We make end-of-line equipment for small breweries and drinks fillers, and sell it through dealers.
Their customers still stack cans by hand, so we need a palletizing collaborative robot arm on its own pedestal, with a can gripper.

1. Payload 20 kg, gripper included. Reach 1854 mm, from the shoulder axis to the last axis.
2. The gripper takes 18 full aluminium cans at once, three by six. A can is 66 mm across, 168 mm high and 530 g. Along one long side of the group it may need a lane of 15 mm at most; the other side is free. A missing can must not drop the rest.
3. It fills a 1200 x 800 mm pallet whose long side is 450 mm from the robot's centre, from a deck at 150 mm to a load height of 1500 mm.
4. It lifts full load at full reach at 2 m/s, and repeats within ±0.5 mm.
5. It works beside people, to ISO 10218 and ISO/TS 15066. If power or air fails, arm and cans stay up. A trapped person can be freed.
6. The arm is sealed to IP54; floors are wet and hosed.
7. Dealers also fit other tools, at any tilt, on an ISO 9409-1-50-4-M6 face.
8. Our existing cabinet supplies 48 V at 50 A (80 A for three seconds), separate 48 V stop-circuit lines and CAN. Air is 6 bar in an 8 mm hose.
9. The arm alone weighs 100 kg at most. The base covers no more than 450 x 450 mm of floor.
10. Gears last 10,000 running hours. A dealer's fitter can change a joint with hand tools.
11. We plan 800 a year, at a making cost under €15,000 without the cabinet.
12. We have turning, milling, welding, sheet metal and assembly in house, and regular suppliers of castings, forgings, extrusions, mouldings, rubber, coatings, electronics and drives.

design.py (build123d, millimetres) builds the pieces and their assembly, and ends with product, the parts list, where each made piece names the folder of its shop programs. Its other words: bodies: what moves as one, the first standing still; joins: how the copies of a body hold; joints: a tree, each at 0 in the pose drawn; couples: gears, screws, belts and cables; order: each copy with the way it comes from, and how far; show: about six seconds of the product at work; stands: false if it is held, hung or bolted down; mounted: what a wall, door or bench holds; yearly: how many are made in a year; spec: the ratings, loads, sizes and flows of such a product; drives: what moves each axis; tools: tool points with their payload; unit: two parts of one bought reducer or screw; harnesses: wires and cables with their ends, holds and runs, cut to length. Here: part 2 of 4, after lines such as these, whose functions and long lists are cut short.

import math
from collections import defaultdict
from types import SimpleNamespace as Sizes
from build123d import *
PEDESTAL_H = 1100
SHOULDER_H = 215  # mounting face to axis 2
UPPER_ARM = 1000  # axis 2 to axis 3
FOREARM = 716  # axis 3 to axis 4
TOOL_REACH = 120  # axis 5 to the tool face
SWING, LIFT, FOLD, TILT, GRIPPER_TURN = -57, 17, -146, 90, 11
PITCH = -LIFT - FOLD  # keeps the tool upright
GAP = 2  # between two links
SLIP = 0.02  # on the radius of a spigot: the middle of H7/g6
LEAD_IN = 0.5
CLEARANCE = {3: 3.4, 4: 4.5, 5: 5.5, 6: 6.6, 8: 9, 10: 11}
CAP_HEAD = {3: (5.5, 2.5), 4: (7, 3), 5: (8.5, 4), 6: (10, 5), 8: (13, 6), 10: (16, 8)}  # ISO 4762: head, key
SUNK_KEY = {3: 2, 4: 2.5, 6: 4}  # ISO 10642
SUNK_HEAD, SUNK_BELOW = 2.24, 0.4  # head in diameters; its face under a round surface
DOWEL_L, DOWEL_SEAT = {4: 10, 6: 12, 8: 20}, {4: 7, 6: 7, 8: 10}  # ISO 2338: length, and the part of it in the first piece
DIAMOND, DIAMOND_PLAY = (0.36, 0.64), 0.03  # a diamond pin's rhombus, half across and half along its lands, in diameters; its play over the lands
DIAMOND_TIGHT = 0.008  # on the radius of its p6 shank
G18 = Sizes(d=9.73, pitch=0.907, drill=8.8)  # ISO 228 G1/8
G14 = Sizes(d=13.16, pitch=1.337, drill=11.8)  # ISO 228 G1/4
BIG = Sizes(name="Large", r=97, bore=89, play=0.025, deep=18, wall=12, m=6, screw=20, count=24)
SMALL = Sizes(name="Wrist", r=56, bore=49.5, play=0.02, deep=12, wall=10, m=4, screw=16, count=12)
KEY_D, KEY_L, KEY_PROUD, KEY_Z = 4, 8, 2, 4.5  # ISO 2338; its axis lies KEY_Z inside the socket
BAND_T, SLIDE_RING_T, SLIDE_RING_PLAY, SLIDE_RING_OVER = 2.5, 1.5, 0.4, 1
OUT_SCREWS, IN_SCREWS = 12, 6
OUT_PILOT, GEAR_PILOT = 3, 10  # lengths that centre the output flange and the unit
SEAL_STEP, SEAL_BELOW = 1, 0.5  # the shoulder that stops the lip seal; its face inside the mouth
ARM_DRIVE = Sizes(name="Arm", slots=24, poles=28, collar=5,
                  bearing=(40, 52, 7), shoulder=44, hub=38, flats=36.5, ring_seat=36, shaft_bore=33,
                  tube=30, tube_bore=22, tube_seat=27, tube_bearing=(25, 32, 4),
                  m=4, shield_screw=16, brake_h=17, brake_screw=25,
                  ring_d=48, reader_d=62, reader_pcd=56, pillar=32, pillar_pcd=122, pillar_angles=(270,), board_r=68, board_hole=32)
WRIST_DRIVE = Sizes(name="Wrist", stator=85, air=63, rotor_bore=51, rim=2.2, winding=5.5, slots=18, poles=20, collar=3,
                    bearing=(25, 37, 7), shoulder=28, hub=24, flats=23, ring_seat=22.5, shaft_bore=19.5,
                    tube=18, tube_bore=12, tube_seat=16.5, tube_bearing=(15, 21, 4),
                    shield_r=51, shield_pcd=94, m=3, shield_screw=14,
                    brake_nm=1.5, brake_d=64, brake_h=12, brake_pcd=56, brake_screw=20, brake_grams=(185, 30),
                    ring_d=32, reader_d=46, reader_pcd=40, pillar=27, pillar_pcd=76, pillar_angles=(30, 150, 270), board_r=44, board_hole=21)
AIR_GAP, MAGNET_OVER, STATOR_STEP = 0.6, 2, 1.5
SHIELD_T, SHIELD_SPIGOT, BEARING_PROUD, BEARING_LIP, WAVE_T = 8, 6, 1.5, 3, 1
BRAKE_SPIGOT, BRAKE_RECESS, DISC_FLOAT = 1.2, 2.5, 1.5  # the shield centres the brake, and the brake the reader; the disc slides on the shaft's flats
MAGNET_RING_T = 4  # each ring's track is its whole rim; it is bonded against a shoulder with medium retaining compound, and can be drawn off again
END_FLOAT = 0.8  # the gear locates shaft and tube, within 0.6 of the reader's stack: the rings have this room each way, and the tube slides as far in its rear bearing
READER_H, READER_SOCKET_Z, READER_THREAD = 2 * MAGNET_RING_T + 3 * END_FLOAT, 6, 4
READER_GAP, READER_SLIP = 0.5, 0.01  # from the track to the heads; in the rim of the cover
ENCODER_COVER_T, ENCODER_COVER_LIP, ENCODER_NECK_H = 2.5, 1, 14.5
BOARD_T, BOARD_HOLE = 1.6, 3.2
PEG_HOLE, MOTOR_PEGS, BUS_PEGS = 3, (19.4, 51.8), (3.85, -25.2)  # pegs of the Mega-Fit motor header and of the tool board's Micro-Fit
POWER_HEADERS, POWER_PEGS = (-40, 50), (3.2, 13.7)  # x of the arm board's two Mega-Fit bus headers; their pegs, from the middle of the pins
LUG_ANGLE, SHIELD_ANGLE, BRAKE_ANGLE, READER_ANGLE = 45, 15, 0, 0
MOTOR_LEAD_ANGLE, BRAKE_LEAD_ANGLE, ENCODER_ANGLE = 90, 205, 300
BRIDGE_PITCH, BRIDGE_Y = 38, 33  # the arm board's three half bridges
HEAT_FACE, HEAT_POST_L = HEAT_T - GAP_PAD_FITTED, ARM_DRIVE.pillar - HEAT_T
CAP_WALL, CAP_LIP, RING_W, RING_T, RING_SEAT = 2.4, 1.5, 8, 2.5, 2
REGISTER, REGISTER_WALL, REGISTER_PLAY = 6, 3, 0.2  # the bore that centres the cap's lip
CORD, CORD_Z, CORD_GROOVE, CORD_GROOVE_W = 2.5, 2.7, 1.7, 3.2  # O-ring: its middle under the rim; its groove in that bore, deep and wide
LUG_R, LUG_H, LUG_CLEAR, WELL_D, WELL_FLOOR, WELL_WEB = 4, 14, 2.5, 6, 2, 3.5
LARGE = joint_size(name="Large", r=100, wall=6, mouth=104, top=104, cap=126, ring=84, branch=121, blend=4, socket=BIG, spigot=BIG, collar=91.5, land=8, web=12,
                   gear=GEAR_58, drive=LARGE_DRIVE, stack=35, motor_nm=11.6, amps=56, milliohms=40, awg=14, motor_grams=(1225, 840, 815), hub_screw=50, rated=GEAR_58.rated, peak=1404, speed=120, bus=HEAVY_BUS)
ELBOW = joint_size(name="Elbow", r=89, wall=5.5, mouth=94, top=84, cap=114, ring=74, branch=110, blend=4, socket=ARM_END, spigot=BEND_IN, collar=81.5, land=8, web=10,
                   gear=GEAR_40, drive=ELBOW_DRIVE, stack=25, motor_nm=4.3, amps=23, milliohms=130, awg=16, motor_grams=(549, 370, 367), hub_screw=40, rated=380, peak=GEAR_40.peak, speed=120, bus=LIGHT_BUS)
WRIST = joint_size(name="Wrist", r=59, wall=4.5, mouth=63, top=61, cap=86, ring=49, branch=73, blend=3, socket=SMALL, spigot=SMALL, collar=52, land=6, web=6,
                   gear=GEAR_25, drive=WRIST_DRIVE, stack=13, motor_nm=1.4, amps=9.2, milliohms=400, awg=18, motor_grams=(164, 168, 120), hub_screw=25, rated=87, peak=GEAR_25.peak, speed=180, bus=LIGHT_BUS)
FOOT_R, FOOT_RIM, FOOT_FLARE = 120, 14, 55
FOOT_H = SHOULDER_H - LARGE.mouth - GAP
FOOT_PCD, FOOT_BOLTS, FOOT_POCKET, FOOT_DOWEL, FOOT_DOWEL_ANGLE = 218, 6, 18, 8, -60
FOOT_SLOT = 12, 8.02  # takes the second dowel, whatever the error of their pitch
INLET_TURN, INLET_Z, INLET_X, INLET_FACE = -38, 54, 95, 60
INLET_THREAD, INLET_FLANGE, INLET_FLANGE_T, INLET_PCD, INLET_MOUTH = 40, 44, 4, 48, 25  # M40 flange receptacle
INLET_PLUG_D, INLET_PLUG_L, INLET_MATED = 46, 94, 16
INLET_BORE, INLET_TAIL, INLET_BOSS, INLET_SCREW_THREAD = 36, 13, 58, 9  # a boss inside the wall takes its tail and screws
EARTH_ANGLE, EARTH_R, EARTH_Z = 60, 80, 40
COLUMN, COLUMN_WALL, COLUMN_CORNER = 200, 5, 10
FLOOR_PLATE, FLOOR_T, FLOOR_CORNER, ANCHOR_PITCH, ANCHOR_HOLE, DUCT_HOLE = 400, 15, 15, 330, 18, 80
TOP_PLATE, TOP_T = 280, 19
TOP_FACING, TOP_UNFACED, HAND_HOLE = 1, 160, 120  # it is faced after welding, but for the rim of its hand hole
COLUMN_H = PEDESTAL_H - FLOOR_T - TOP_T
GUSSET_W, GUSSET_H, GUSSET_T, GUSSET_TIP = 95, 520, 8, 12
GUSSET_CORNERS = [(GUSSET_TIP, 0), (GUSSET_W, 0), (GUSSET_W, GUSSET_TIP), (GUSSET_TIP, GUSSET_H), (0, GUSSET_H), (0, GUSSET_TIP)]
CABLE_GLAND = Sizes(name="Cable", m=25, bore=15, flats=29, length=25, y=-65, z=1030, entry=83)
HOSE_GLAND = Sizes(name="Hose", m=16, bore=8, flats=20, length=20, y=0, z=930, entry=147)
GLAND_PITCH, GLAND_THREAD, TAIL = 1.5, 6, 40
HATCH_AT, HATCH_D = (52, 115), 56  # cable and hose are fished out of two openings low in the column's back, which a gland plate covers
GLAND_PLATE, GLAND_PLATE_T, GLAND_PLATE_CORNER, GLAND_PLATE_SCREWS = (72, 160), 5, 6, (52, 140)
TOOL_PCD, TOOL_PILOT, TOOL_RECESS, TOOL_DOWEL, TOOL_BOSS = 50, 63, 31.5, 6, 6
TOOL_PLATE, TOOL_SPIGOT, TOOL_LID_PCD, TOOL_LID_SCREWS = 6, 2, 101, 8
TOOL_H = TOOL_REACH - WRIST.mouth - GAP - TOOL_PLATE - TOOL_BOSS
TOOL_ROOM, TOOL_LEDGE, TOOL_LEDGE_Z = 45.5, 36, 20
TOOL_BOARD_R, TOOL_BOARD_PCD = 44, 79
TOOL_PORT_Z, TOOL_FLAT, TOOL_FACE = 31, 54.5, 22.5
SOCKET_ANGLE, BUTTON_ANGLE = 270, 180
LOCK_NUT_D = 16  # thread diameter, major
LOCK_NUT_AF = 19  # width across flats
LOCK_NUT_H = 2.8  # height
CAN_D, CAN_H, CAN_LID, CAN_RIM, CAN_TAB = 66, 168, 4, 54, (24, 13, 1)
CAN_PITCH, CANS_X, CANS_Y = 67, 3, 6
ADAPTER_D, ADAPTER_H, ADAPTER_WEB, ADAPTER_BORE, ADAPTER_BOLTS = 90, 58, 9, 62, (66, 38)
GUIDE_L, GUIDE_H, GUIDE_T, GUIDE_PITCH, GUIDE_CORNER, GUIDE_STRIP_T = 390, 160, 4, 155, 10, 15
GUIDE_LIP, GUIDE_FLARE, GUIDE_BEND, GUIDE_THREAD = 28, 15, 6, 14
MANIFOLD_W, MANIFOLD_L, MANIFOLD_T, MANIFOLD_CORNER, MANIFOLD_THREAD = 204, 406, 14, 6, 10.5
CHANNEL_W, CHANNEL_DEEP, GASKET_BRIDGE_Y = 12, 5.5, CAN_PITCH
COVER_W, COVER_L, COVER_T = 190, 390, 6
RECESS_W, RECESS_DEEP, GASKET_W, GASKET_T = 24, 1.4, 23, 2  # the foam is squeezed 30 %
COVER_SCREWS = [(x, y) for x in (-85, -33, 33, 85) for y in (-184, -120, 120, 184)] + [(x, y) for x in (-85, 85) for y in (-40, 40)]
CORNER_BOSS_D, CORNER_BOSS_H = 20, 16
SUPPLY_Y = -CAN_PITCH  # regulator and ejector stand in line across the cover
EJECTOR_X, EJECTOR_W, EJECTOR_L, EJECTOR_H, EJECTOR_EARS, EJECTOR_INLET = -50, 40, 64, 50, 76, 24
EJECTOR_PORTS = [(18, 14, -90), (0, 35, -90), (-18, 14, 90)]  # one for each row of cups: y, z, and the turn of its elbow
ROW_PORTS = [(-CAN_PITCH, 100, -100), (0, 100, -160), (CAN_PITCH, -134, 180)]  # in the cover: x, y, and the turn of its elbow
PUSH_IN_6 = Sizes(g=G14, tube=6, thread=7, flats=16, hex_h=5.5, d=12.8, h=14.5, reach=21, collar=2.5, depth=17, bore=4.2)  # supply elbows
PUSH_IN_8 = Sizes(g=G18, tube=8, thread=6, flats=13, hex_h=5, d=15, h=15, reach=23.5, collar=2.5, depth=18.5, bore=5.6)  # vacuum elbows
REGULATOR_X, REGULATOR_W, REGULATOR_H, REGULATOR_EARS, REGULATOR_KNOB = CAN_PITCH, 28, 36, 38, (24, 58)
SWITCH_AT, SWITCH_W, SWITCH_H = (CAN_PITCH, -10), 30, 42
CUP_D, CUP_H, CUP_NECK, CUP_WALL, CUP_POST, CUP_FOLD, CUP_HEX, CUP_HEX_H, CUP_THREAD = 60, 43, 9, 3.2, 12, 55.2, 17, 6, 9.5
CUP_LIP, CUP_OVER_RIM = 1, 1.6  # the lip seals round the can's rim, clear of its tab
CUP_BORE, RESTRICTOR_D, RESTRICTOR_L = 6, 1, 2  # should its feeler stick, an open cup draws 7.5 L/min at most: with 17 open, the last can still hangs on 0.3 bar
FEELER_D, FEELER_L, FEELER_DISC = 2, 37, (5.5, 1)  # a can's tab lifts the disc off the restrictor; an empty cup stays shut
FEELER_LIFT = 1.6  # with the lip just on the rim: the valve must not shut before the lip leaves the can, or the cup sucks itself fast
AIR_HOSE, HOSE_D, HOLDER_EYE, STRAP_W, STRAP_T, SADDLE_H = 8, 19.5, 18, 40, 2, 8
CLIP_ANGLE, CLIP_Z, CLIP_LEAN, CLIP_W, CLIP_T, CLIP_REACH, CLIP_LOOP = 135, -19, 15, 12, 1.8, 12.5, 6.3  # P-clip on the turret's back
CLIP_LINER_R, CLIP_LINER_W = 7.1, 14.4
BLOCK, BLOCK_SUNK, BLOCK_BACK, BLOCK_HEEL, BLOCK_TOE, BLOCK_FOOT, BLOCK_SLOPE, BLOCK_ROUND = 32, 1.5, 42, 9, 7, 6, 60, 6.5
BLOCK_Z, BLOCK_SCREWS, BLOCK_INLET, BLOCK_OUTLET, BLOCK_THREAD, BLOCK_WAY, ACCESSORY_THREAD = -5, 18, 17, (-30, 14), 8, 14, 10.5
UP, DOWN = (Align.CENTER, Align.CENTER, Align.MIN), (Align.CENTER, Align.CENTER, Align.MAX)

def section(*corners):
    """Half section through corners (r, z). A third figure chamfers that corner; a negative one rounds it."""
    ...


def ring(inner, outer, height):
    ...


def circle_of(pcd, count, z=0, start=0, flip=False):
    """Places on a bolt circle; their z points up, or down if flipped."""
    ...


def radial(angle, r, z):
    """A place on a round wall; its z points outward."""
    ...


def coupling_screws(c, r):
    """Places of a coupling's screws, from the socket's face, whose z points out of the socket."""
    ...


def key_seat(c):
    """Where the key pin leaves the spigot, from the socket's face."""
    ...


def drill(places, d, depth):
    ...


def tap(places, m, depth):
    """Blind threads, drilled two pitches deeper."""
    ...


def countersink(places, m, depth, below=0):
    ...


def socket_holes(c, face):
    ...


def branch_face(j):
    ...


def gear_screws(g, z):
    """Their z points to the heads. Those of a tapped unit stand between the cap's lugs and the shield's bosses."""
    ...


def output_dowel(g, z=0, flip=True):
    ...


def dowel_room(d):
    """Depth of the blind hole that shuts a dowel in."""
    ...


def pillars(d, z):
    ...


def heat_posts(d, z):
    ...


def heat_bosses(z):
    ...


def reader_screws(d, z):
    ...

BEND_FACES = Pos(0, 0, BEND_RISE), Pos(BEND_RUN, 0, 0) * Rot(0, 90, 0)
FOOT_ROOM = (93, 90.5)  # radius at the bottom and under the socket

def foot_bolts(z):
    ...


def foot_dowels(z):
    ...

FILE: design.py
def foot_section():
    neck, step = BIG.r + BAND_T, FOOT_H - BIG.deep + 1
    return section((FOOT_ROOM[0], 0), (FOOT_R, 0, LEAD_IN), (FOOT_R, FOOT_RIM, -4), (neck, FOOT_FLARE, -60), (neck, step), (BIG.r, step), (BIG.r, FOOT_H),
                   (BIG.bore, FOOT_H, LEAD_IN), (BIG.bore, step - 3), (FOOT_ROOM[1], step - 4.5, -2))


def earth_boss():
    with BuildPart() as boss:
        with BuildSketch(Plane.XY.offset(EARTH_Z)):
            with PolarLocations(EARTH_R + 5, 1, EARTH_ANGLE):
                SlotCenterToCenter(10, 14)
        extrude(amount=-12)
    return boss.part


def inlet_boss():
    with BuildPart() as boss:
        with BuildSketch(radial(0, INLET_X, INLET_Z)):
            Circle(INLET_BOSS / 2)
        extrude(amount=-INLET_TAIL)
    return boss.part


def inlet_screws(z=0):
    return circle_of(INLET_PCD, 4, z, 45)


def make_foot():
    with BuildPart() as part:
        revolve(foot_section(), Axis.Z)
        add([earth_boss(), inlet_boss()])
        tap(circle_of(2 * EARTH_R, 1, EARTH_Z, EARTH_ANGLE), 4, 8)
        socket_holes(BIG, Pos(0, 0, FOOT_H))
        drill(foot_bolts(FOOT_H), FOOT_POCKET, FOOT_H - FOOT_RIM)
        drill(foot_bolts(FOOT_RIM), CLEARANCE[10], FOOT_RIM)
        drill(foot_dowels(FOOT_FLARE)[:1], FOOT_DOWEL, FOOT_FLARE)
        with BuildSketch(foot_dowels(0)[1]):
            SlotOverall(*FOOT_SLOT)
        extrude(amount=dowel_room(FOOT_DOWEL), mode=Mode.SUBTRACT)
        drill([radial(0, FOOT_R, INLET_Z)], INLET_FACE, FOOT_R - INLET_X)
        drill([radial(0, INLET_X, INLET_Z)], INLET_BORE, INLET_TAIL)
        tap([radial(0, INLET_X, INLET_Z) * p for p in inlet_screws()], 4, INLET_SCREW_THREAD)
    return part.part


# ---- Pedestal
def make_floor_plate():
    with BuildPart() as part:
        with BuildSketch():
            RectangleRounded(FLOOR_PLATE, FLOOR_PLATE, FLOOR_CORNER)
            Circle(DUCT_HOLE / 2, mode=Mode.SUBTRACT)  # drains the column after pickling
            with GridLocations(ANCHOR_PITCH, ANCHOR_PITCH, 2, 2):
                Circle(ANCHOR_HOLE / 2, mode=Mode.SUBTRACT)
        extrude(amount=FLOOR_T)
    return part.part


HATCH_FACE = Pos(HATCH_AT[0], COLUMN / 2, HATCH_AT[1] - FLOOR_T) * Rot(-90, 0, 0)  # on the column; its y points down
GLAND_PLATE_HOLES = GridLocations(*GLAND_PLATE_SCREWS, 2, 2).local_locations


def upper_gland(g):
    """On the column's side."""
    return Pos(0, g.y, 0) * radial(0, COLUMN / 2, g.z - FLOOR_T)


def lower_gland(g, z=GLAND_PLATE_T):
    """On the gland plate."""
    return Pos(0, HATCH_AT[1] - g.entry, z)


def make_column():
    with BuildPart() as part:
        with BuildSketch():
            RectangleRounded(COLUMN, COLUMN, COLUMN_CORNER)
            RectangleRounded(COLUMN - 2 * COLUMN_WALL, COLUMN - 2 * COLUMN_WALL, COLUMN_CORNER - COLUMN_WALL, mode=Mode.SUBTRACT)
        extrude(amount=COLUMN_H)
        for g in (CABLE_GLAND, HOSE_GLAND):
            drill([upper_gland(g)], g.m, COLUMN_WALL)
            drill([HATCH_FACE * lower_gland(g, 0)], HATCH_D, COLUMN_WALL)
        drill([HATCH_FACE * p for p in GLAND_PLATE_HOLES], 5, COLUMN_WALL)
    return part.part


def make_gland_plate():
    with BuildPart() as part:
        with BuildSketch():
            RectangleRounded(*GLAND_PLATE, GLAND_PLATE_CORNER)
            with Locations(*GLAND_PLATE_HOLES):
                Circle(CLEARANCE[5] / 2, mode=Mode.SUBTRACT)
        extrude(amount=GLAND_PLATE_T)
        for g in (CABLE_GLAND, HOSE_GLAND):
            drill([lower_gland(g)], g.m, GLAND_PLATE_T)
    return part.part


def make_top_plate():
    with BuildPart() as part:
        Cylinder(TOP_PLATE / 2, TOP_T, align=UP)
        Cylinder(TOP_UNFACED / 2, TOP_T + TOP_FACING, align=UP)
        Hole(HAND_HOLE / 2)
        drill(foot_bolts(TOP_T), 10, TOP_T)
        drill(foot_dowels(TOP_T), FOOT_DOWEL, DOWEL_SEAT[FOOT_DOWEL])
    return part.part


def make_gusset():
    with BuildPart() as part:
        with BuildSketch():  # the cut corner clears the column's weld
            Polygon(*GUSSET_CORNERS, align=None)
        extrude(amount=GUSSET_T)
    return part.part


# ---- Tool end
def tool_housing_section():
    c = SMALL
    return section((c.bore, 0, LEAD_IN), (c.r, 0), (c.r, -TOOL_H, LEAD_IN), (TOOL_ROOM, -TOOL_H, LEAD_IN), (TOOL_ROOM, -TOOL_LEDGE_Z), (TOOL_LEDGE, -TOOL_LEDGE_Z),
                   (TOOL_LEDGE, -c.deep - 2), (c.bore, -c.deep - 2))


TOOL_PORTS = (SOCKET_ANGLE, 16, 1.5), (BUTTON_ANGLE, 12, 0.75)  # angle, thread, pitch


def tool_lid_screws(z):
    return circle_of(TOOL_LID_PCD, TOOL_LID_SCREWS, z, 180 / TOOL_LID_SCREWS, flip=True)


def make_tool_housing():
    with BuildPart() as part:
        revolve(tool_housing_section(), Axis.Z)
        socket_holes(SMALL, Location())
        tap(tool_lid_screws(-TOOL_H), 4, 12)
        drill(circle_of(TOOL_BOARD_PCD, 4, -TOOL_LEDGE_Z, 45, flip=True), 3, TOOL_LEDGE_Z - SMALL.deep)
        for angle, thread, _ in TOOL_PORTS:
            drill([radial(angle, SMALL.r, -TOOL_PORT_Z)], TOOL_FACE, SMALL.r - TOOL_FLAT)
            drill([radial(angle, SMALL.r, -TOOL_PORT_Z)], thread, 14)
    return part.part


def tool_flange_section():
    back = TOOL_BOSS + TOOL_PLATE
    return section((0, TOOL_BOSS), (TOOL_RECESS / 2, TOOL_BOSS), (TOOL_RECESS / 2, 0, LEAD_IN), (TOOL_PILOT / 2, 0, LEAD_IN), (TOOL_PILOT / 2, TOOL_BOSS),
                   (SMALL.r, TOOL_BOSS, LEAD_IN), (SMALL.r, back), (TOOL_ROOM - SLIP, back), (TOOL_ROOM - SLIP, back + TOOL_SPIGOT, LEAD_IN), (0, back + TOOL_SPIGOT))


def make_tool_flange():
    with BuildPart() as part:
        revolve(tool_flange_section(), Axis.Z)
        tap(circle_of(TOOL_PCD, 4, 0, 45, flip=True), 6, 9)
        drill(circle_of(TOOL_PCD, 1, 0, flip=True), TOOL_DOWEL, DOWEL_SEAT[TOOL_DOWEL])
        countersink(tool_lid_screws(TOOL_BOSS), 4, TOOL_PLATE)
    return part.part


# ---- Boards
def board(r, hole, places, pegs=()):
    with BuildPart() as part:
        add(ring(hole / 2, r, BOARD_T))
        drill(places, BOARD_HOLE, BOARD_T)
        for x, y in pegs:
            drill([Pos(x, y, BOARD_T)], PEG_HOLE, BOARD_T)
    return part.part


def board_screws(d, z):
    return pillars(d, z) + (heat_bosses(z) if d is not WRIST_DRIVE else [])


def make_arm_drive_board():
    pegs = [(side * MOTOR_PEGS[0], MOTOR_PEGS[1]) for side in (1, -1)] + [(x + POWER_PEGS[0], side * POWER_PEGS[1]) for x in POWER_HEADERS for side in (1, -1)]
    return board(ARM_DRIVE.board_r, ARM_DRIVE.board_hole, board_screws(ARM_DRIVE, BOARD_T), pegs)


def make_wrist_drive_board():
    return board(WRIST_DRIVE.board_r, WRIST_DRIVE.board_hole, board_screws(WRIST_DRIVE, BOARD_T))


def make_tool_board():
    return board(TOOL_BOARD_R, WRIST_DRIVE.board_hole, circle_of(TOOL_BOARD_PCD, 4, BOARD_T, 45), [(side * BUS_PEGS[0], BUS_PEGS[1]) for side in (1, -1)])


# ---- Gripper
def adapter_bolts(z):
    return [Pos(0, 0, z) * p * Rot(180, 0, 0) for p in GridLocations(*ADAPTER_BOLTS, 2, 2).local_locations]


def cup_places(z):
    return [Pos(0, 0, z) * p for p in GridLocations(CAN_PITCH, CAN_PITCH, CANS_X, CANS_Y).local_locations]


def ejector_screws(z):
    return [Pos(EJECTOR_X, SUPPLY_Y + side * EJECTOR_EARS / 2, z) for side in (1, -1)]


def regulator_screws(z):
    return [Pos(REGULATOR_X + side * REGULATOR_EARS / 2, SUPPLY_Y, z) for side in (1, -1)]


def guide_screws(turn, out=0):
    return [Rot(0, 0, turn) * Pos(0, k * GUIDE_PITCH, 0) * radial(0, MANIFOLD_W / 2 + out, MANIFOLD_T / 2) for k in (-1, 0, 1)]


def adapter_section():
    spigot = TOOL_RECESS / 2 - SLIP
    return section((11, 4), (spigot, 4, LEAD_IN), (spigot, 0), (ADAPTER_D / 2, 0, 2), (ADAPTER_D / 2, -ADAPTER_H, LEAD_IN), (ADAPTER_BORE / 2, -ADAPTER_H, LEAD_IN),
                   (ADAPTER_BORE / 2, -ADAPTER_WEB), (11, -ADAPTER_WEB))


def make_gripper_adapter():
    with BuildPart() as part:
        revolve(adapter_section(), Axis.Z)
        drill(circle_of(TOOL_PCD, 4, 0, 45), CLEARANCE[6], ADAPTER_WEB)  # ISO 9409-1-50-4-M6
        drill(circle_of(TOOL_PCD, 1), TOOL_DOWEL, dowel_room(TOOL_DOWEL))
        tap(adapter_bolts(-ADAPTER_H), 6, 16)
    return part.part


def channels(width, bridged=True):
    """One over each row of cups. A bridge across them makes the gasket one piece."""
    with BuildSketch() as comb:
        with GridLocations(CAN_PITCH, 0, CANS_X, 1):
            SlotCenterToCenter((CANS_Y - 1) * CAN_PITCH, width, rotation=90)
        if bridged:
            with Locations((0, GASKET_BRIDGE_Y)):
                Rectangle((CANS_X - 1) * CAN_PITCH, width)
    return comb.sketch


def make_manifold():
    with BuildPart() as part:
        with BuildSketch():
            RectangleRounded(MANIFOLD_W, MANIFOLD_L, MANIFOLD_CORNER)
        extrude(amount=MANIFOLD_T)
        for width, depth, bridged in ((RECESS_W, RECESS_DEEP, True), (CHANNEL_W, CHANNEL_DEEP, False)):  # the gasket's recess and the vacuum channels
            extrude(Pos(0, 0, MANIFOLD_T) * channels(width, bridged), amount=-depth, mode=Mode.SUBTRACT)
        drill(cup_places(MANIFOLD_T), G14.d, MANIFOLD_T)
        drill(adapter_bolts(0), CLEARANCE[6], MANIFOLD_T)
        tap([Pos(x, y, MANIFOLD_T) for x, y in COVER_SCREWS], 5, MANIFOLD_THREAD)
        tap(ejector_screws(MANIFOLD_T) + regulator_screws(MANIFOLD_T), 4, MANIFOLD_THREAD)
        tap(guide_screws(0) + guide_screws(180), 5, GUIDE_THREAD)
    return part.part


COVER_HOLES = ([(x, y, CLEARANCE[5]) for x, y in COVER_SCREWS] + [(p.position.X, p.position.Y, CLEARANCE[6]) for p in adapter_bolts(0)]
               + [(p.position.X, p.position.Y, CLEARANCE[4]) for p in ejector_screws(0) + regulator_screws(0)])
COVER_PORTS = [SWITCH_AT] + [(x, y) for x, y, _ in ROW_PORTS]


def make_manifold_cover():
    with BuildPart() as part:
        with BuildSketch():
            RectangleRounded(COVER_W, COVER_L, MANIFOLD_CORNER)
        extrude(amount=COVER_T)
        for x, y, d in COVER_HOLES + [(*port, G18.d) for port in COVER_PORTS]:
            drill([Pos(x, y, COVER_T)], d, COVER_T)
    return part.part


def corner_boss_section():
    return section((CLEARANCE[5] / 2, 0), (CORNER_BOSS_D / 2, 0), (CORNER_BOSS_D / 2, CORNER_BOSS_H, 1), (CLEARANCE[5] / 2, CORNER_BOSS_H))


def make_corner_boss():
    with BuildPart() as part:
        revolve(corner_boss_section(), Axis.Z)
    return part.part


GASKET_HOLES = [(*port, CHANNEL_W) for port in COVER_PORTS]


def make_manifold_gasket():  # closed-cell EPDM
    with BuildPart() as part:
        extrude(channels(GASKET_W), amount=GASKET_T)
        for x, y, d in GASKET_HOLES:
            drill([Pos(x, y, GASKET_T)], d, GASKET_T)
    return part.part


GUIDE_HOLES = [(k * GUIDE_PITCH, -MANIFOLD_T / 2) for k in (-1, 0, 1)]


def guide_holes(x):
    return [Pos(0, y, 0) * radial(0, x, z) for y, z in GUIDE_HOLES]


def make_can_guide():
    flare = math.radians(GUIDE_FLARE)
    tip = GUIDE_LIP * math.sin(flare), -GUIDE_H - GUIDE_LIP * math.cos(flare)
    with BuildPart() as part:
        extrude(section((0, 0), (0, -GUIDE_H, -GUIDE_BEND - GUIDE_T), tip, (tip[0] + GUIDE_T * math.cos(flare), tip[1] + GUIDE_T * math.sin(flare)),
                        (GUIDE_T, GUIDE_T * math.tan(flare / 2) - GUIDE_H, -GUIDE_BEND), (GUIDE_T, 0)), amount=GUIDE_L / 2, both=True)
        fillet(part.edges().filter_by(lambda edge: math.isclose(edge.length, GUIDE_T, abs_tol=0.01)), GUIDE_CORNER)
        drill(guide_holes(GUIDE_T), CLEARANCE[5], GUIDE_T)
    return part.part


def make_guide_strip():  # square bar between the manifold and the left guide
    with BuildPart() as part:
        with Locations((GUIDE_STRIP_T / 2, 0, -MANIFOLD_T / 2)):
            Box(GUIDE_STRIP_T, GUIDE_L, GUIDE_STRIP_T)
        drill(guide_holes(GUIDE_STRIP_T), CLEARANCE[5], GUIDE_STRIP_T)
    return part.part


# ---- The hose block; z points out of the wrist's back, x toward the tool
BLOCK_PORTS = [Pos(-BLOCK_HEEL, 0, BLOCK_FOOT) * Rot(0, BLOCK_SLOPE, 0) * Pos(-BLOCK_INLET, 0, 0), Pos(BLOCK_OUTLET[0], BLOCK / 2, BLOCK_OUTLET[1]) * Rot(-90, 0, 0)]


def block_screws(z):
    return [Pos(0, side * BLOCK_SCREWS / 2, z) for side in (1, -1)]


def make_hose_block():
    top = BLOCK - BLOCK_SUNK
    brow = -BLOCK_HEEL - (top - BLOCK_FOOT) / math.tan(math.radians(BLOCK_SLOPE))
    with BuildPart() as part:
        extrude(section((-BLOCK_BACK, -BLOCK_SUNK), (BLOCK_TOE, -BLOCK_SUNK), (BLOCK_TOE, BLOCK_FOOT), (-BLOCK_HEEL, BLOCK_FOOT, -BLOCK_ROUND), (brow, top), (-BLOCK_BACK, top)),
                amount=BLOCK / 2, both=True)
        drill([radial(0, BLOCK_TOE, -WRIST.r)], 2 * WRIST.r, BLOCK_TOE + BLOCK_BACK)
        drill(block_screws(BLOCK_FOOT), CLEARANCE[5], BLOCK_FOOT + BLOCK_SUNK)
        drill(BLOCK_PORTS, G14.d, BLOCK_THREAD)
        drill(BLOCK_PORTS, G14.drill, BLOCK_WAY)
    return part.part


# ---- Bought units of the joints. The gear's z = 0 is its output face.
def gear_case(j):
    g = j.gear
    end, neck, bore, pilot = g.nose + g.depth, g.length - g.in_l - 0.4, g.out_d / 2 + 0.4, g.body / 2 - SLIP
    if g.tapped:  # it starts behind the flange's collar, and its input flange is sunk in the end cover
        front = [(bore, j.land + 1), (g.d / 2, j.land + 1, LEAD_IN)]
        back = [(pilot, end, LEAD_IN), (g.in_d / 2 + 0.4, end), (g.in_d / 2 + 0.4, neck)]
    else:
        front = [(bore, OUT_PILOT + 1), (g.body / 2, OUT_PILOT + 1, 0.8), (g.body / 2, g.nose - g.flange), (g.d / 2, g.nose - g.flange)]
        back = [(pilot, end, 1.5)]
    with BuildPart() as part:
        revolve(section(*front, (g.d / 2, g.nose, LEAD_IN), (pilot, g.nose), *back, (g.shaft / 2 + 0.4, neck), (g.shaft / 2 + 0.4, g.out_l + 0.3), (bore, g.out_l + 0.3)), Axis.Z)
        if g.tapped:
            drill(gear_screws(g, g.nose), g.m, j.gear_thread)
        else:
            drill(circle_of(g.pcd, g.count, g.nose), CLEARANCE[g.m], g.flange)
    return part.part


def gear_output(g):
    with BuildPart() as part:
        revolve(section((g.shaft / 2 + 0.4, 0), (g.out_d / 2, 0, LEAD_IN), (g.out_d / 2, g.out_l), (g.shaft / 2 + 0.4, g.out_l)), Axis.Z)
        drill(circle_of(g.out_pcd, OUT_SCREWS, flip=True), g.out_m, g.out_thread)
        drill(output_dowel(g), g.dowel, DOWEL_SEAT[g.dowel])
    return part.part


def gear_input(g):
    back = g.length - g.in_l
    with BuildPart() as part:
        revolve(section((g.bore / 2, 1), (g.shaft / 2, 1), (g.shaft / 2, back), (g.in_d / 2, back), (g.in_d / 2, g.length), (g.bore / 2, g.length, LEAD_IN)), Axis.Z)
        drill(circle_of(g.in_pcd, IN_SCREWS, g.length), g.in_m, g.in_l)
    return part.part


def stator_stack(j):
    d = j.drive
    with BuildPart() as part:
        with BuildSketch():
            Circle(d.stator / 2)
            Circle(d.air / 2, mode=Mode.SUBTRACT)
            with PolarLocations(d.air / 2, d.slots):
                Rectangle(2.4, 1.2, mode=Mode.SUBTRACT)  # slot mouths
        extrude(amount=j.stack)
    return part.part


def stator_windings(j):
    d = j.drive
    inner, outer = d.air / 2 + 1.3, d.stator / 2 - d.rim
    with BuildPart() as part:
        for root, tip in ((0, -d.winding), (j.stack, j.stack + d.winding)):
            revolve(section((inner, root), (outer, root), (outer, tip, 1.6), (inner, tip, 1.6)), Axis.Z)
    return part.part


def magnet_rotor(j):
    d = j.drive
    with BuildPart() as part:
        length, outer = j.stack + 2 * MAGNET_OVER, d.air / 2 - AIR_GAP
        revolve(section((d.rotor_bore / 2, 0, LEAD_IN), (outer, 0), (outer, length), (d.rotor_bore / 2, length)), Axis.Z)
        with PolarLocations(outer, d.poles):
            Box(5, 0.5, length, align=UP, mode=Mode.SUBTRACT)  # between the magnets
    return part.part


def bearing_ring(size, outer):
    bore, outside, width = size
    ring_t = 0.16 * (outside - bore)
    seat, race = (outside / 2, bore / 2 + ring_t + 0.05) if outer else (bore / 2, bore / 2 + ring_t)
    with BuildPart() as part:
        revolve(section((seat, 0, 0.3), (race, 0), (race, width / 4), (race + 1.35 * ring_t, width / 2, -0.6 * ring_t), (race, 3 * width / 4), (race, width), (seat, width, 0.3)), Axis.Z)
    return part.part


def wave_washer(d):
    return ring(d.bearing[1] / 2 - BEARING_LIP, d.bearing[1] / 2 - 0.5, WAVE_T)


def brake_body(d):
    """Counter plate with its spigot, armature and coil body, round the room for the disc."""
    bore, room, r = d.hub / 2 + 3, d.brake_pcd / 2 - 4, d.brake_d / 2
    spigot, recess, floor = d.bearing[1] / 2 - BEARING_LIP - SLIP, d.reader_d / 2 + SLIP, d.brake_h - BRAKE_RECESS
    with BuildPart() as part:
        revolve(section((bore - 2, -BRAKE_SPIGOT), (spigot, -BRAKE_SPIGOT, 0.3), (spigot, 0), (r, 0), (r, d.brake_h, LEAD_IN), (recess, d.brake_h, 0.3), (recess, floor), (bore, floor),
                        (bore, 5.1), (room, 5.1), (room, 1.9), (bore - 2, 1.9)), Axis.Z)
        drill(circle_of(d.brake_pcd, 3, d.brake_h, BRAKE_ANGLE), CLEARANCE[d.m], d.brake_h)
        drill(reader_screws(d, floor), 3, READER_THREAD)
    return part.part


def flatted_bore(d):
    with BuildSketch() as bore:
        Circle(d.hub / 2)
        Rectangle(d.flats + 2 * SLIP, d.hub, mode=Mode.INTERSECT)
    return bore.sketch


def brake_disc(d):
    """Nothing holds it along the shaft: the springs slide it onto the counter plate, so that both its faces brake."""
    hub, disc, top = d.hub / 2 + 2.3, d.brake_pcd / 2 - 5, d.brake_h - BRAKE_RECESS + END_FLOAT - DISC_FLOAT
    with BuildPart() as part:
        revolve(section((0, 2), (disc, 2), (disc, 5), (hub, 5), (hub, top), (0, top)), Axis.Z)
        extrude(flatted_bore(d), amount=d.brake_h, mode=Mode.SUBTRACT)
    return part.part


def encoder_ring(d, bore):
    with BuildPart() as part:
        revolve(section((bore / 2, 0, LEAD_IN), (d.ring_d / 2, 0), (d.ring_d / 2, MAGNET_RING_T), (bore / 2, MAGNET_RING_T)), Axis.Z)
    return part.part


def encoder_reader(d):
    """Each ring is read from two opposite sides, which cancels what run-out is left."""
    with BuildPart() as part:
        add(ring(d.ring_d / 2 + READER_GAP, d.reader_d / 2, READER_H))
        with Locations(radial(ENCODER_ANGLE, d.reader_d / 2, READER_SOCKET_Z)):
            Box(6, 11, 6)  # socket
        drill(reader_screws(d, READER_H), CLEARANCE[3], READER_H)
    return part.part


def lip_seal(j):
    a, b, w = j.collar, j.seal_r, j.seal_w
    with BuildPart() as part:
        revolve(section((a + 1, 0), (b, 0), (b, w, 0.3), (b - 1, w), (b - 1, 1.2), (a + 1.6, 1.2), (a + 1.2, w - 0.3), (a + 0.5, w - 0.3), (a, w - 1.2)), Axis.Z)
    return part.part

def o_ring_bore(j):
    return round(2 * j.register_r + CORD_GROOVE - REGISTER_PLAY - CORD)


def o_ring(j):
    with BuildPart() as part:
        Torus((o_ring_bore(j) + CORD) / 2, CORD / 2)
    return part.part


def pillar(d):
    with BuildPart() as part:
        with BuildSketch():
            RegularPolygon(5.5 / 2, 6, major_radius=False, rotation=30)
        extrude(amount=d.pillar)
        Cylinder(1.5, 6, align=DOWN)
        drill([Pos(0, 0, d.pillar)], 3, 6)
    return part.part


# ---- Standard parts
def cap_screw(m, length):
    head, key = CAP_HEAD[m]
    with BuildPart() as part:
        revolve(section((0, -length), (m / 2, -length, 0.1 * m), (m / 2, 0), (head / 2, 0), (head / 2, m, 0.1 * m), (0, m)), Axis.Z)
        with BuildSketch(Plane.XY.offset(m)):
            RegularPolygon(key / 2, 6, major_radius=False)
        extrude(amount=-0.55 * m, mode=Mode.SUBTRACT)
    return part.part


def sunk_screw(m, length):
    head = SUNK_HEAD * m / 2
    with BuildPart() as part:
        revolve(section((0, -length), (m / 2, -length, 0.1 * m), (m / 2, m / 2 - head), (head, 0), (0, 0)), Axis.Z)
        with BuildSketch():
            RegularPolygon(SUNK_KEY[m] / 2, 6, major_radius=False)
        extrude(amount=-0.44 * m, mode=Mode.SUBTRACT)
    return part.part


def dowel(d, length):
    with BuildPart() as part:
        Cylinder(d / 2, length, align=UP)
        chamfer(part.edges().filter_by(GeomType.CIRCLE), 0.1 * d)
    return part.part


def diamond_pin(d):
    """The shank lies under z = 0. The head bears only on two lands along y, so it sets the angle and leaves the centring to the pilot."""
    across, along = (size * d for size in DIAMOND)
    head, shank, r = DOWEL_SEAT[d] - 1, DOWEL_L[d] - DOWEL_SEAT[d], (d - DIAMOND_PLAY) / 2
    with BuildPart() as part:
        revolve(section((0, 0), (r, 0), (r, head, LEAD_IN), (0, head)), Axis.Z)
        with BuildSketch():
            Polygon((across, 0), (0, along), (-across, 0), (0, -along), align=None)
        extrude(amount=head, mode=Mode.INTERSECT)
        revolve(section((0, -shank), (d / 2 + DIAMOND_TIGHT, -shank, 0.1 * d), (d / 2 + DIAMOND_TIGHT, 0), (0, 0)), Axis.Z)
    return part.part


# ---- Sockets, plugs and air parts
def make_base_socket():  # M40 flange receptacle
    with BuildPart() as part:
        with BuildSketch():
            RectangleRounded(INLET_FLANGE, INLET_FLANGE, 5)
        extrude(amount=INLET_FLANGE_T)
        tail = INLET_BORE / 2 - 0.2
        revolve(section((0, -INLET_TAIL), (tail, -INLET_TAIL, LEAD_IN), (tail, 0), (INLET_THREAD / 2, 0), (INLET_THREAD / 2, INLET_MOUTH, 1), (0, INLET_MOUTH)), Axis.Z)
        drill(inlet_screws(INLET_FLANGE_T), CLEARANCE[4], INLET_FLANGE_T)
    return part.part


def make_base_plug():  # M40 cable plug: coupling nut, shell and gland
    nut, shell = INLET_PLUG_D / 2, INLET_THREAD / 2
    with BuildPart() as part:
        revolve(section((0, INLET_MATED), (shell, INLET_MATED), (shell, 0), (nut, 0, 1), (nut, 28, 1), (shell, 28), (shell, 62, 2), (16, 62), (16, 80), (11, INLET_PLUG_L),
                        (0, INLET_PLUG_L)), Axis.Z)
    return part.part


def gland(g):  # body, insert and cap nut in one, as tightened
    nut = g.flats / 2 - 0.5
    with BuildPart() as part:
        with BuildSketch(Plane.XY, Plane.XY.offset(8)):
            RegularPolygon(g.flats / 2, 6, major_radius=False)
        extrude(amount=5)
        revolve(section((0, -GLAND_THREAD), (g.m / 2, -GLAND_THREAD, 0.8), (g.m / 2, 8), (nut, 8), (nut, g.length, -4), (0, g.length)), Axis.Z)
        Hole(g.bore / 2)
    return part.part


def make_tool_socket():  # M12 A, eight contacts
    with BuildPart() as part:
        revolve(section((0, -12), (8, -12), (8, 0), (10, 0), (10, 4, 0.4), (6, 4), (6, -5), (0, -5)), Axis.Z)
    return part.part


def make_lock_nut_nut():
    with BuildPart() as nut:
        with BuildSketch():
            RegularPolygon(LOCK_NUT_AF / 2, 6, major_radius=False)
        extrude(amount=LOCK_NUT_H)
        with Locations((0, 0, LOCK_NUT_H / 2)):
            Cone(0.48 * LOCK_NUT_AF + 1.73 * LOCK_NUT_H, 0.48 * LOCK_NUT_AF, LOCK_NUT_H, mode=Mode.INTERSECT)  # the corners' bevel, 30 degrees
            Cylinder(LOCK_NUT_D / 2, LOCK_NUT_H, mode=Mode.SUBTRACT)  # thread, at its major diameter
    return nut.part


def make_tool_plug():  # M12 A, angled
    with BuildPart() as part:
        revolve(section((0, -8), (6, -8), (6, 0), (7.5, 0), (7.5, 24, -3), (0, 24)), Axis.Z)
        with Locations(radial(0, 0, 16)):
            Cone(6, 4.5, 20, align=UP)
    return part.part


def make_guiding_button():
    with BuildPart() as part:
        revolve(section((0, -16), (5, -16), (5, -11), (6, -11), (6, 0), (7, 0), (7, 1.5, 0.5), (4.5, 1.5), (4.5, 1.8), (0, 1.8)), Axis.Z)
    return part.part


MOUTHS = {"Air fitting": Pos(0, 0, 24), "Supply elbow": radial(0, PUSH_IN_6.reach, PUSH_IN_6.h), "Vacuum elbow": radial(0, PUSH_IN_8.reach, PUSH_IN_8.h)}
REGULATOR_PORTS = [radial(angle, REGULATOR_W / 2, EJECTOR_INLET) for angle in (0, 180)]  # inlet and outlet
VACUUM_PORTS = [Pos(0, y, 0) * radial(180, EJECTOR_W / 2, z) * Rot(0, 0, turn) for y, z, turn in EJECTOR_PORTS]


def make_air_fitting():  # push-in, G1/4, for 8 mm hose
    with BuildPart() as part:
        with BuildSketch():
            RegularPolygon(8.5, 6, major_radius=False)
        extrude(amount=5.5)
        revolve(section((0, -7), (G14.d / 2, -7, 0.8), (G14.d / 2, 0), (8.4, 0), (8.4, 21, 0.6), (7, 21), (7, 24), (0, 24)), Axis.Z)
        drill([Pos(0, 0, 24)], AIR_HOSE, 18)
        drill([Pos(0, 0, 24)], 6, 31)
    return part.part


def push_in_elbow(e):  # stud, swivelling body and collar in one
    r, collar, mouth = e.d / 2, e.tube / 2 + 2, radial(0, e.reach, e.h)
    with BuildPart() as part:
        with BuildSketch():
            RegularPolygon(e.flats / 2, 6, major_radius=False)
        extrude(amount=e.hex_h)
        revolve(section((0, -e.thread), (e.g.d / 2, -e.thread, 0.6 * e.g.pitch), (e.g.d / 2, 0), (r - 1.2, 0), (r - 1.2, e.h), (0, e.h)), Axis.Z)
        with BuildPart(mode=Mode.PRIVATE) as socket:
            revolve(section((0, -r), (r, -r, -1), (r, e.reach - e.collar, 0.6), (collar, e.reach - e.collar), (collar, e.reach), (0, e.reach)), Axis.Z)
        add(radial(0, 0, e.h) * socket.part)
        drill([mouth], e.tube, e.depth)
        drill([mouth], e.tube - 1.4, e.reach + 3)
        drill([Pos(0, 0, e.h)], e.bore, e.h + e.thread)
    return part.part


def make_regulator():
    knob, top = REGULATOR_KNOB
    with BuildPart() as part:
        Box(REGULATOR_W, REGULATOR_W, REGULATOR_H, align=UP)
        fillet(part.edges().filter_by(Axis.Z), 3)
        with BuildSketch():
            SlotCenterToCenter(REGULATOR_EARS, 11)
        extrude(amount=4)
        revolve(section((0, REGULATOR_H), (knob / 2 - 2, REGULATOR_H), (knob / 2 - 2, REGULATOR_H + 6), (knob / 2, REGULATOR_H + 6), (knob / 2, top, -3), (0, top)), Axis.Z)
        drill(circle_of(REGULATOR_EARS, 2, 4), CLEARANCE[4], 4)
        drill(REGULATOR_PORTS, G14.d, 9)
    return part.part


def make_ejector():
    with BuildPart() as part:
        Box(EJECTOR_W, EJECTOR_L, EJECTOR_H, align=UP)
        fillet(part.edges().filter_by(Axis.Z), 3)
        with BuildSketch():
            SlotCenterToCenter(EJECTOR_EARS, 12, rotation=90)
        extrude(amount=4)
        with Locations(radial(270, EJECTOR_L / 2, EJECTOR_H - 12) * Pos(0, 10, 0)):  # silencer
            Cylinder(6, 26, align=UP)
        drill(circle_of(EJECTOR_EARS, 2, 4, 90), CLEARANCE[4], 4)
        drill([radial(0, EJECTOR_W / 2, EJECTOR_INLET)], G14.d, 9)
        drill(VACUUM_PORTS, G18.d, 8)
    return part.part


def make_vacuum_switch():
    with BuildPart() as part:
        Cylinder(G18.d / 2, COVER_T, align=DOWN)
        with BuildSketch():
            RegularPolygon(7, 6, major_radius=False)
        extrude(amount=8)
        revolve(section((0, 8), (SWITCH_W / 2, 8), (SWITCH_W / 2, SWITCH_H, 2), (0, SWITCH_H)), Axis.Z)
    return part.part


def make_cup_fitting():
    with BuildPart() as part:
        with BuildSketch():
            RegularPolygon(CUP_HEX / 2, 6, major_radius=False)
        extrude(amount=-CUP_HEX_H)
        Cylinder(G14.d / 2, CUP_THREAD, align=UP)
        Cylinder(CUP_POST / 2, CUP_HEX_H + CUP_NECK, align=DOWN)
        drill([Pos(0, 0, CUP_THREAD)], CUP_BORE, CUP_THREAD + CUP_HEX_H + CUP_NECK - RESTRICTOR_L)
        seat = RESTRICTOR_L - CUP_HEX_H - CUP_NECK
        drill([Pos(CUP_BORE / 3, 0, seat)], RESTRICTOR_D, RESTRICTOR_L)
        with Locations((0, 0, seat + FEELER_LIFT)):  # the feeler valve, drawn as a can holds it open, and in one with its seat
            Cylinder(FEELER_DISC[0] / 2, FEELER_DISC[1], align=UP)
            Cylinder(FEELER_D / 2, RESTRICTOR_L + FEELER_L, align=DOWN)
    return part.part


def make_suction_cup():
    neck, fold = CUP_POST / 2 + CUP_WALL, (CUP_H - CUP_NECK) / 1.6
    z = -CUP_HEX_H - CUP_NECK
    outside = [(neck, -CUP_HEX_H), (neck, z), (CUP_FOLD / 2, z - 0.45 * fold), (CUP_FOLD / 2, z - 0.55 * fold), (neck + 0.12 * CUP_D, z - fold), (CUP_D / 2, -CUP_HEX_H - CUP_H)]
    with BuildPart() as part:
        revolve(section(*outside, (CUP_D / 2 - CUP_LIP, -CUP_HEX_H - CUP_H), *[(r - CUP_WALL, z) for r, z in outside[-2::-1]]), Axis.Z)
    return part.part


def make_can():
    r, rim, bottom = CAN_D / 2, CAN_RIM / 2, CAN_LID - CAN_H
    with BuildPart() as part:
        revolve(section((0, 0), (rim - 2, 0), (rim - 1.5, CAN_LID), (rim, CAN_LID), (rim, 0), (r, -12), (r, bottom + 8), (r - 8, bottom), (0, bottom)), Axis.Z)
        with BuildSketch(Pos(CAN_TAB[0] / 4, 0, 0)):
            RectangleRounded(*CAN_TAB[:2], 5)
        extrude(amount=CAN_TAB[2])
    return part.part


def hose_strap(r, saddles=(0,)):
    with BuildPart() as part:
        Cylinder(r + STRAP_T, STRAP_W)
        with Locations(*[Rot(0, 0, angle) * Pos(r, 0, 0) for angle in saddles]):
            Box(2 * SADDLE_H, 36, STRAP_W + 6)
        Hole(r)
    return part.part


def make_p_clip():  # band and lining in one, as closed
    with BuildPart() as part:
        with BuildSketch(Plane.XZ):
            with Locations((0, CLIP_LOOP)):
                Circle(CLIP_LINER_R)
                Circle(AIR_HOSE / 2, mode=Mode.SUBTRACT)
        extrude(amount=CLIP_LINER_W / 2, both=True)
        split(bisect_by=Plane.XY)
        Box(CLIP_REACH + CLIP_W / 2, CLIP_W, CLIP_T, align=(Align.MIN, Align.CENTER, Align.MIN))
        fillet(part.edges().filter_by(Axis.Z).group_by(Axis.X)[-1], 0.4 * CLIP_W)
        drill([Pos(CLIP_REACH, 0, CLIP_T)], 5.3, CLIP_T)
    return part.part


def make_hose_eye():
    with BuildPart() as part:
        Cylinder(9, HOLDER_EYE - HOSE_D / 2 - 1, align=UP)
        with BuildSketch(Plane.YZ):
            with Locations((0, HOLDER_EYE)):
                Circle(HOSE_D / 2 + 5)
                Circle(HOSE_D / 2, mode=Mode.SUBTRACT)
        extrude(amount=10, both=True)
    return part.part


# ---- Frames. A joint's origin is where its branch meets its axis; z points to its cap, x along its branch.
def mouth_face(j, turn):
    """The face of the socket on a joint's output, in that joint's frame."""
    return Pos(0, 0, -j.mouth - GAP) * Rot(0, 0, turn)


FOOT = Pos(0, 0, PEDESTAL_H) * Rot(0, 0, INLET_TURN)
AXIS_1 = Pos(0, 0, PEDESTAL_H + SHOULDER_H) * Rot(0, 0, SWING - 90)
AXIS_2 = AXIS_1 * branch_face(LARGE) * mouth_face(LARGE, 90 - LIFT).inverse()
AXIS_3 = AXIS_2 * Pos(UPPER_ARM, 0, 0) * Rot(0, 0, 180)
BEND = AXIS_3 * mouth_face(ELBOW, 180 + FOLD) * BEND_FACES[0].inverse()
AXIS_4 = BEND * Pos(FOREARM, 0, 0) * Rot(0, 180, 0)
AXIS_5 = AXIS_4 * mouth_face(WRIST, -PITCH) * branch_face(WRIST).inverse()
AXIS_6 = AXIS_5 * mouth_face(WRIST, -TILT) * branch_face(WRIST).inverse()
TOOL_END = AXIS_6 * mouth_face(WRIST, GRIPPER_TURN - SWING - 180)
TOOL = TOOL_END * Pos(0, 0, WRIST.mouth + GAP - TOOL_REACH)
COVER = TOOL * Pos(0, 0, -ADAPTER_H)  # its upper face
MANIFOLD = COVER * Pos(0, 0, -COVER_T - MANIFOLD_T)
UPPER = AXIS_2 * branch_face(LARGE)
FORE = BEND * BEND_FACES[1]
WORLD = Location()


def point(frame, *local):
    return [round(v, 3) for v in (frame * Pos(*(local or (0, 0, 0)))).position]


def way(frame, *local):
    return [round(v, 6) for v in (frame * Pos(*(local or (0, 0, 1)))).position - frame.position]


# ---- Copies, joins and order of assembly
# Every screw goes in with medium thread locker, and every pipe thread with sealant. Foot, base socket, gland plate and tool flange are bedded on flange sealant.
PLACES, BODIES, JOINS, ORDER = defaultdict(list), defaultdict(list), [], []


def copies(piece, body, *places):
    names = []
    for place in places:
        PLACES[piece].append(place)
        names.append(f"{piece}-{len(PLACES[piece])}")
    BODIES[body] += names
    return names


def step(steps, names, place, travel):
    """Puts copies in along the z of a place: from its +z side, or with a negative travel from the other."""
    steps.append({"put": names, "from": way(place, 0, 0, math.copysign(1, travel)), "travel": abs(travel)})


def fit(steps, piece, body, place, travel, join=None):
    name, = copies(piece, body, place)
    step(steps, [name], place, travel)
    if join:
        JOINS.append([name, *join])
    return name


def fit_all(steps, piece, body, frame, places, travel):
    """Copies that go in side by side share a step; those round a wall take one each."""
    places = [frame * p for p in places]
    names = copies(piece, body, *places)
    if all(Vector(way(p)).dot(Vector(way(places[0]))) > 0.999 for p in places):
        step(steps, names, places[0], travel)
    else:
        for name, place in zip(names, places):
            step(steps, [name], place, travel)
    return names


def fit_group(steps, name, inner, place, travel):
    steps.append({"group": name, "steps": inner})
    step(steps, ["@" + name], place, travel)


def screw_up(c, body, face, socket, steps=ORDER):
    """The radial screws of a coupling, and the band that covers them."""
    fit_all(steps, f"Sunk screw M{c.m}x{c.screw}", body, face, coupling_screws(c, c.r - SUNK_BELOW), 2 * c.screw)
    name, = copies(f"{c.name} band", body, face)
    steps.append({"put": [name], "in_place": "opened"})  # a closed ring: it waits stretched on the link, and is rolled over the screws
    JOINS.append([name, socket, "press"])  # held by its own stretch


def fit_key(steps, c, body, face, spigot):
    fit(steps, "Key pin", body, face * key_seat(c) * Pos(0, 0, KEY_PROUD - KEY_L), KEY_L, (spigot, "press"))


def build_joint(name, j, frame, case, output, face):
    """A joint as it is built on the bench. case and output are bodies; face is that of the socket on its output."""
    g, d, rotor = j.gear, j.drive, f"{name} rotor"
    at = lambda z: frame * Pos(0, 0, z)
    out = face * Pos(0, 0, GAP)
    m = Sizes(name=name, size=j, frame=frame, out=out, case=case, steps=[])
    steps, gear, flanged, covered = m.steps, [], [], []
    m.housing = fit(steps, f"{j.name} housing", case, frame, 1)
    m.stator, m.windings = copies(f"{j.name} stator", case, at(j.stack_z)) + copies(f"{j.name} windings", case, at(j.stack_z))
    step(steps, [m.stator, m.windings], frame, j.top - j.stack_z + 10)
    # gear with rotor shaft, rotor and rear bearing
    m.gear, m.output, m.input = (copies(f"{j.name} reducer case", case, at(-j.mouth)) + copies(f"{j.name} reducer output", output, out)
                                 + copies(f"{j.name} wave generator", rotor, at(-j.mouth)))
    step(gear, [m.gear, m.output, m.input], frame, 1)
    shaft = fit(gear, f"{j.name} rotor shaft", rotor, at(j.input), 10)
    fit_all(gear, f"Screw M{g.in_m}x{j.hub_screw}", rotor, frame, circle_of(g.in_pcd, IN_SCREWS, j.input + j.hub), 90)
    m.rotor = fit(gear, f"{j.name} rotor", rotor, at(j.rotor_z), 80, (shaft, "glue"))
    inner, outer = copies(f"{d.name} bearing inner ring", rotor, at(j.bearing_z)) + copies(f"{d.name} bearing outer ring", case, at(j.bearing_z))
    step(gear, [inner, outer], frame, 40)
    fit_group(steps, f"{name} gear", gear, frame, -j.mouth - j.reader_z - 10)
    fit_all(steps, f"Screw M{g.m}x{g.screw}", case, frame, gear_screws(g, j.gear_heads), j.top - j.gear_heads + g.screw if g.tapped else 50)
    # output side
    fit(steps, f"{j.name} lip seal", case, at(SEAL_BELOW - j.mouth), -10, (m.housing, "press"))
    flange_copy = fit(flanged, f"{j.name} flange", output, out, 1)
    fit(flanged, f"Diamond pin {g.dowel}", output, out * output_dowel(g, flip=False)[0], 20, (flange_copy, "press"))
    fit_key(flanged, j.spigot, output, face, flange_copy)
    m.tube = fit(flanged, f"{j.name} cable tube", output, out * Pos(0, 0, -j.web), 30, (flange_copy, "glue"))
    fit_group(steps, f"{name} flange", flanged, frame, -j.tube_l)
    fit_all(steps, f"Screw M{g.out_m}x{g.out_screw}", output, out, circle_of(g.out_pcd, OUT_SCREWS, -j.web, flip=True), 35)
    # cap side
    clear = j.top - j.shield_z + 30
    fit(steps, f"{d.name} wave washer", case, at(j.bearing_z + d.bearing[2]), clear)
    fit(steps, f"{j.name} end shield", case, at(j.shield_z), clear)
    fit_all(steps, f"Screw M{d.m}x{d.shield_screw}", case, frame, circle_of(d.shield_pcd, 4, j.brake_z, SHIELD_ANGLE), clear)
    m.brake, disc = copies(f"{j.name} brake", case, at(j.brake_z)) + copies(f"{j.name} brake disc", rotor, at(j.brake_z))
    step(steps, [m.brake, disc], frame, clear)
    fit_all(steps, f"Screw M{d.m}x{d.brake_screw}", case, frame, circle_of(d.brake_pcd, 3, j.brake_top, BRAKE_ANGLE), clear)
    fit(steps, f"{d.name} motor encoder ring", rotor, at(j.motor_ring_z), clear, (shaft, "glue"))
    fit(steps, f"{d.name} output encoder ring", output, at(j.output_ring_z), clear, (m.tube, "glue"))
    m.reader = fit(steps, f"{d.name} encoder reader", case, at(j.reader_z), clear)
    cover = fit(covered, f"{d.name} encoder cover", case, at(j.cover_z), 1)
    tube_rings = copies(f"{d.name} tube bearing inner ring", output, at(j.cover_z)) + copies(f"{d.name} tube bearing outer ring", case, at(j.cover_z))
    step(covered, tube_rings, frame, -10)  # with retaining compound, as the floating tube does not hold it
    fit_group(steps, f"{name} encoder cover", covered, frame, clear)
    fit_all(steps, "Sunk screw M3x16", case, frame, reader_screws(d, j.cover_z + ENCODER_COVER_T), clear)
    fit_all(steps, f"{d.name} pillar", case, frame, pillars(d, j.brake_z), clear)
    if j is not WRIST:
        plate_z = j.brake_z + HEAT_POST_L
        fit_all(steps, "Heat post", case, frame, heat_posts(d, j.brake_z), clear)
        plate = fit(steps, "Heat plate", case, at(plate_z), clear)
        fit_all(steps, "Sunk screw M3x35", case, frame, heat_posts(d, plate_z + HEAT_FACE), clear)
        for k in (-1, 0, 1):
            fit(steps, "Gap pad", case, at(plate_z + HEAT_FACE) * Pos(k * BRIDGE_PITCH, BRIDGE_Y, 0), clear, (plate, "glue"))
    m.board = fit(steps, f"{d.name} drive board", case, at(j.board_z), clear)
    m.done = fit_all(steps, "Screw M3x6", case, frame, board_screws(d, j.board_z + BOARD_T), clear)[-1]
    # the bus is threaded now, and the bushes are closed round it
    m.bushes = (fit(steps, f"{j.name} cable bush", output, out * Pos(0, 0, -j.web), -25, (m.tube, "press")),
                fit(steps, f"{j.name} cable bush", case, at(j.cover_z + ENCODER_NECK_H) * Rot(180, 0, 0), -25, (cover, "press")))
    JOINS.extend([[m.stator, m.housing, "glue"], [inner, shaft, "press"], [tube_rings[1], cover, "press"]])
    return m


def close_joint(m):
    j, at = m.size, lambda z: m.frame * Pos(0, 0, z)
    fit(ORDER, f"{j.name} cap seal", m.case, at(j.top - CORD_Z), 40)
    lid = fit(ORDER, f"{j.name} cap", m.case, at(j.top), 40)
    fit_all(ORDER, "Screw M3x8", m.case, m.frame, circle_of(2 * j.ring, 4, j.top - REGISTER + WELL_FLOOR, LUG_ANGLE), 45)
    fit(ORDER, f"{j.name} cap ring", m.case, at(j.cap - RING_T), 10, (lid, "press"))


# pedestal: TIG fillet welds
fit(ORDER, "Floor plate", "pedestal", WORLD, 1)
fit(ORDER, "Column", "pedestal", Pos(0, 0, FLOOR_T), 20, ("Floor plate-1", "weld"))
fit(ORDER, "Top plate", "pedestal", FOOT * Pos(0, 0, -TOP_T), 20, ("Column-1", "weld"))
for turn in range(0, 360, 90):
    gusset = fit(ORDER, "Gusset", "pedestal", Rot(0, 0, turn) * Pos(COLUMN / 2, GUSSET_T / 2, FLOOR_T) * Rot(90, 0, 0), 220, ("Column-1", "weld"))
    JOINS.append([gusset, "Floor plate-1", "weld"])
ENTRY = Pos(0, 0, FLOOR_T) * HATCH_FACE
fit(ORDER, "Gland plate", "pedestal", ENTRY, 20)  # it comes off while cable and hose are threaded
fit_all(ORDER, "Screw M5x10", "pedestal", ENTRY * Pos(0, 0, GLAND_PLATE_T), GLAND_PLATE_HOLES, 15)
for g in (CABLE_GLAND, HOSE_GLAND):
    fit_all(ORDER, f"{g.name} gland", "pedestal", Pos(0, 0, FLOOR_T), [upper_gland(g), HATCH_FACE * lower_gland(g)], 12)

# foot
for pin in fit_all(ORDER, "Dowel 8", "pedestal", FOOT, foot_dowels(-DOWEL_SEAT[FOOT_DOWEL]), 20):
    JOINS.append([pin, "Top plate-1", "press"])
fit(ORDER, "Foot", "pedestal", FOOT, 20)
fit_all(ORDER, "Screw M10x30", "pedestal", FOOT, foot_bolts(FOOT_RIM), 130)
INLET = FOOT * radial(0, INLET_X, INLET_Z)
EARTH = FOOT * circle_of(2 * EARTH_R, 1, EARTH_Z, EARTH_ANGLE)[0]
fit(ORDER, "Base socket", "pedestal", INLET, 40)
fit_all(ORDER, "Screw M4x12", "pedestal", INLET, inlet_screws(INLET_FLANGE_T), 40)
fit(ORDER, "Screw M4x6", "pedestal", EARTH * Pos(0, 0, 0.8), 80)

# base joint and shoulder
FOOT_FACE, SHOULDER_FACE = FOOT * Pos(0, 0, FOOT_H), AXIS_1 * branch_face(LARGE)
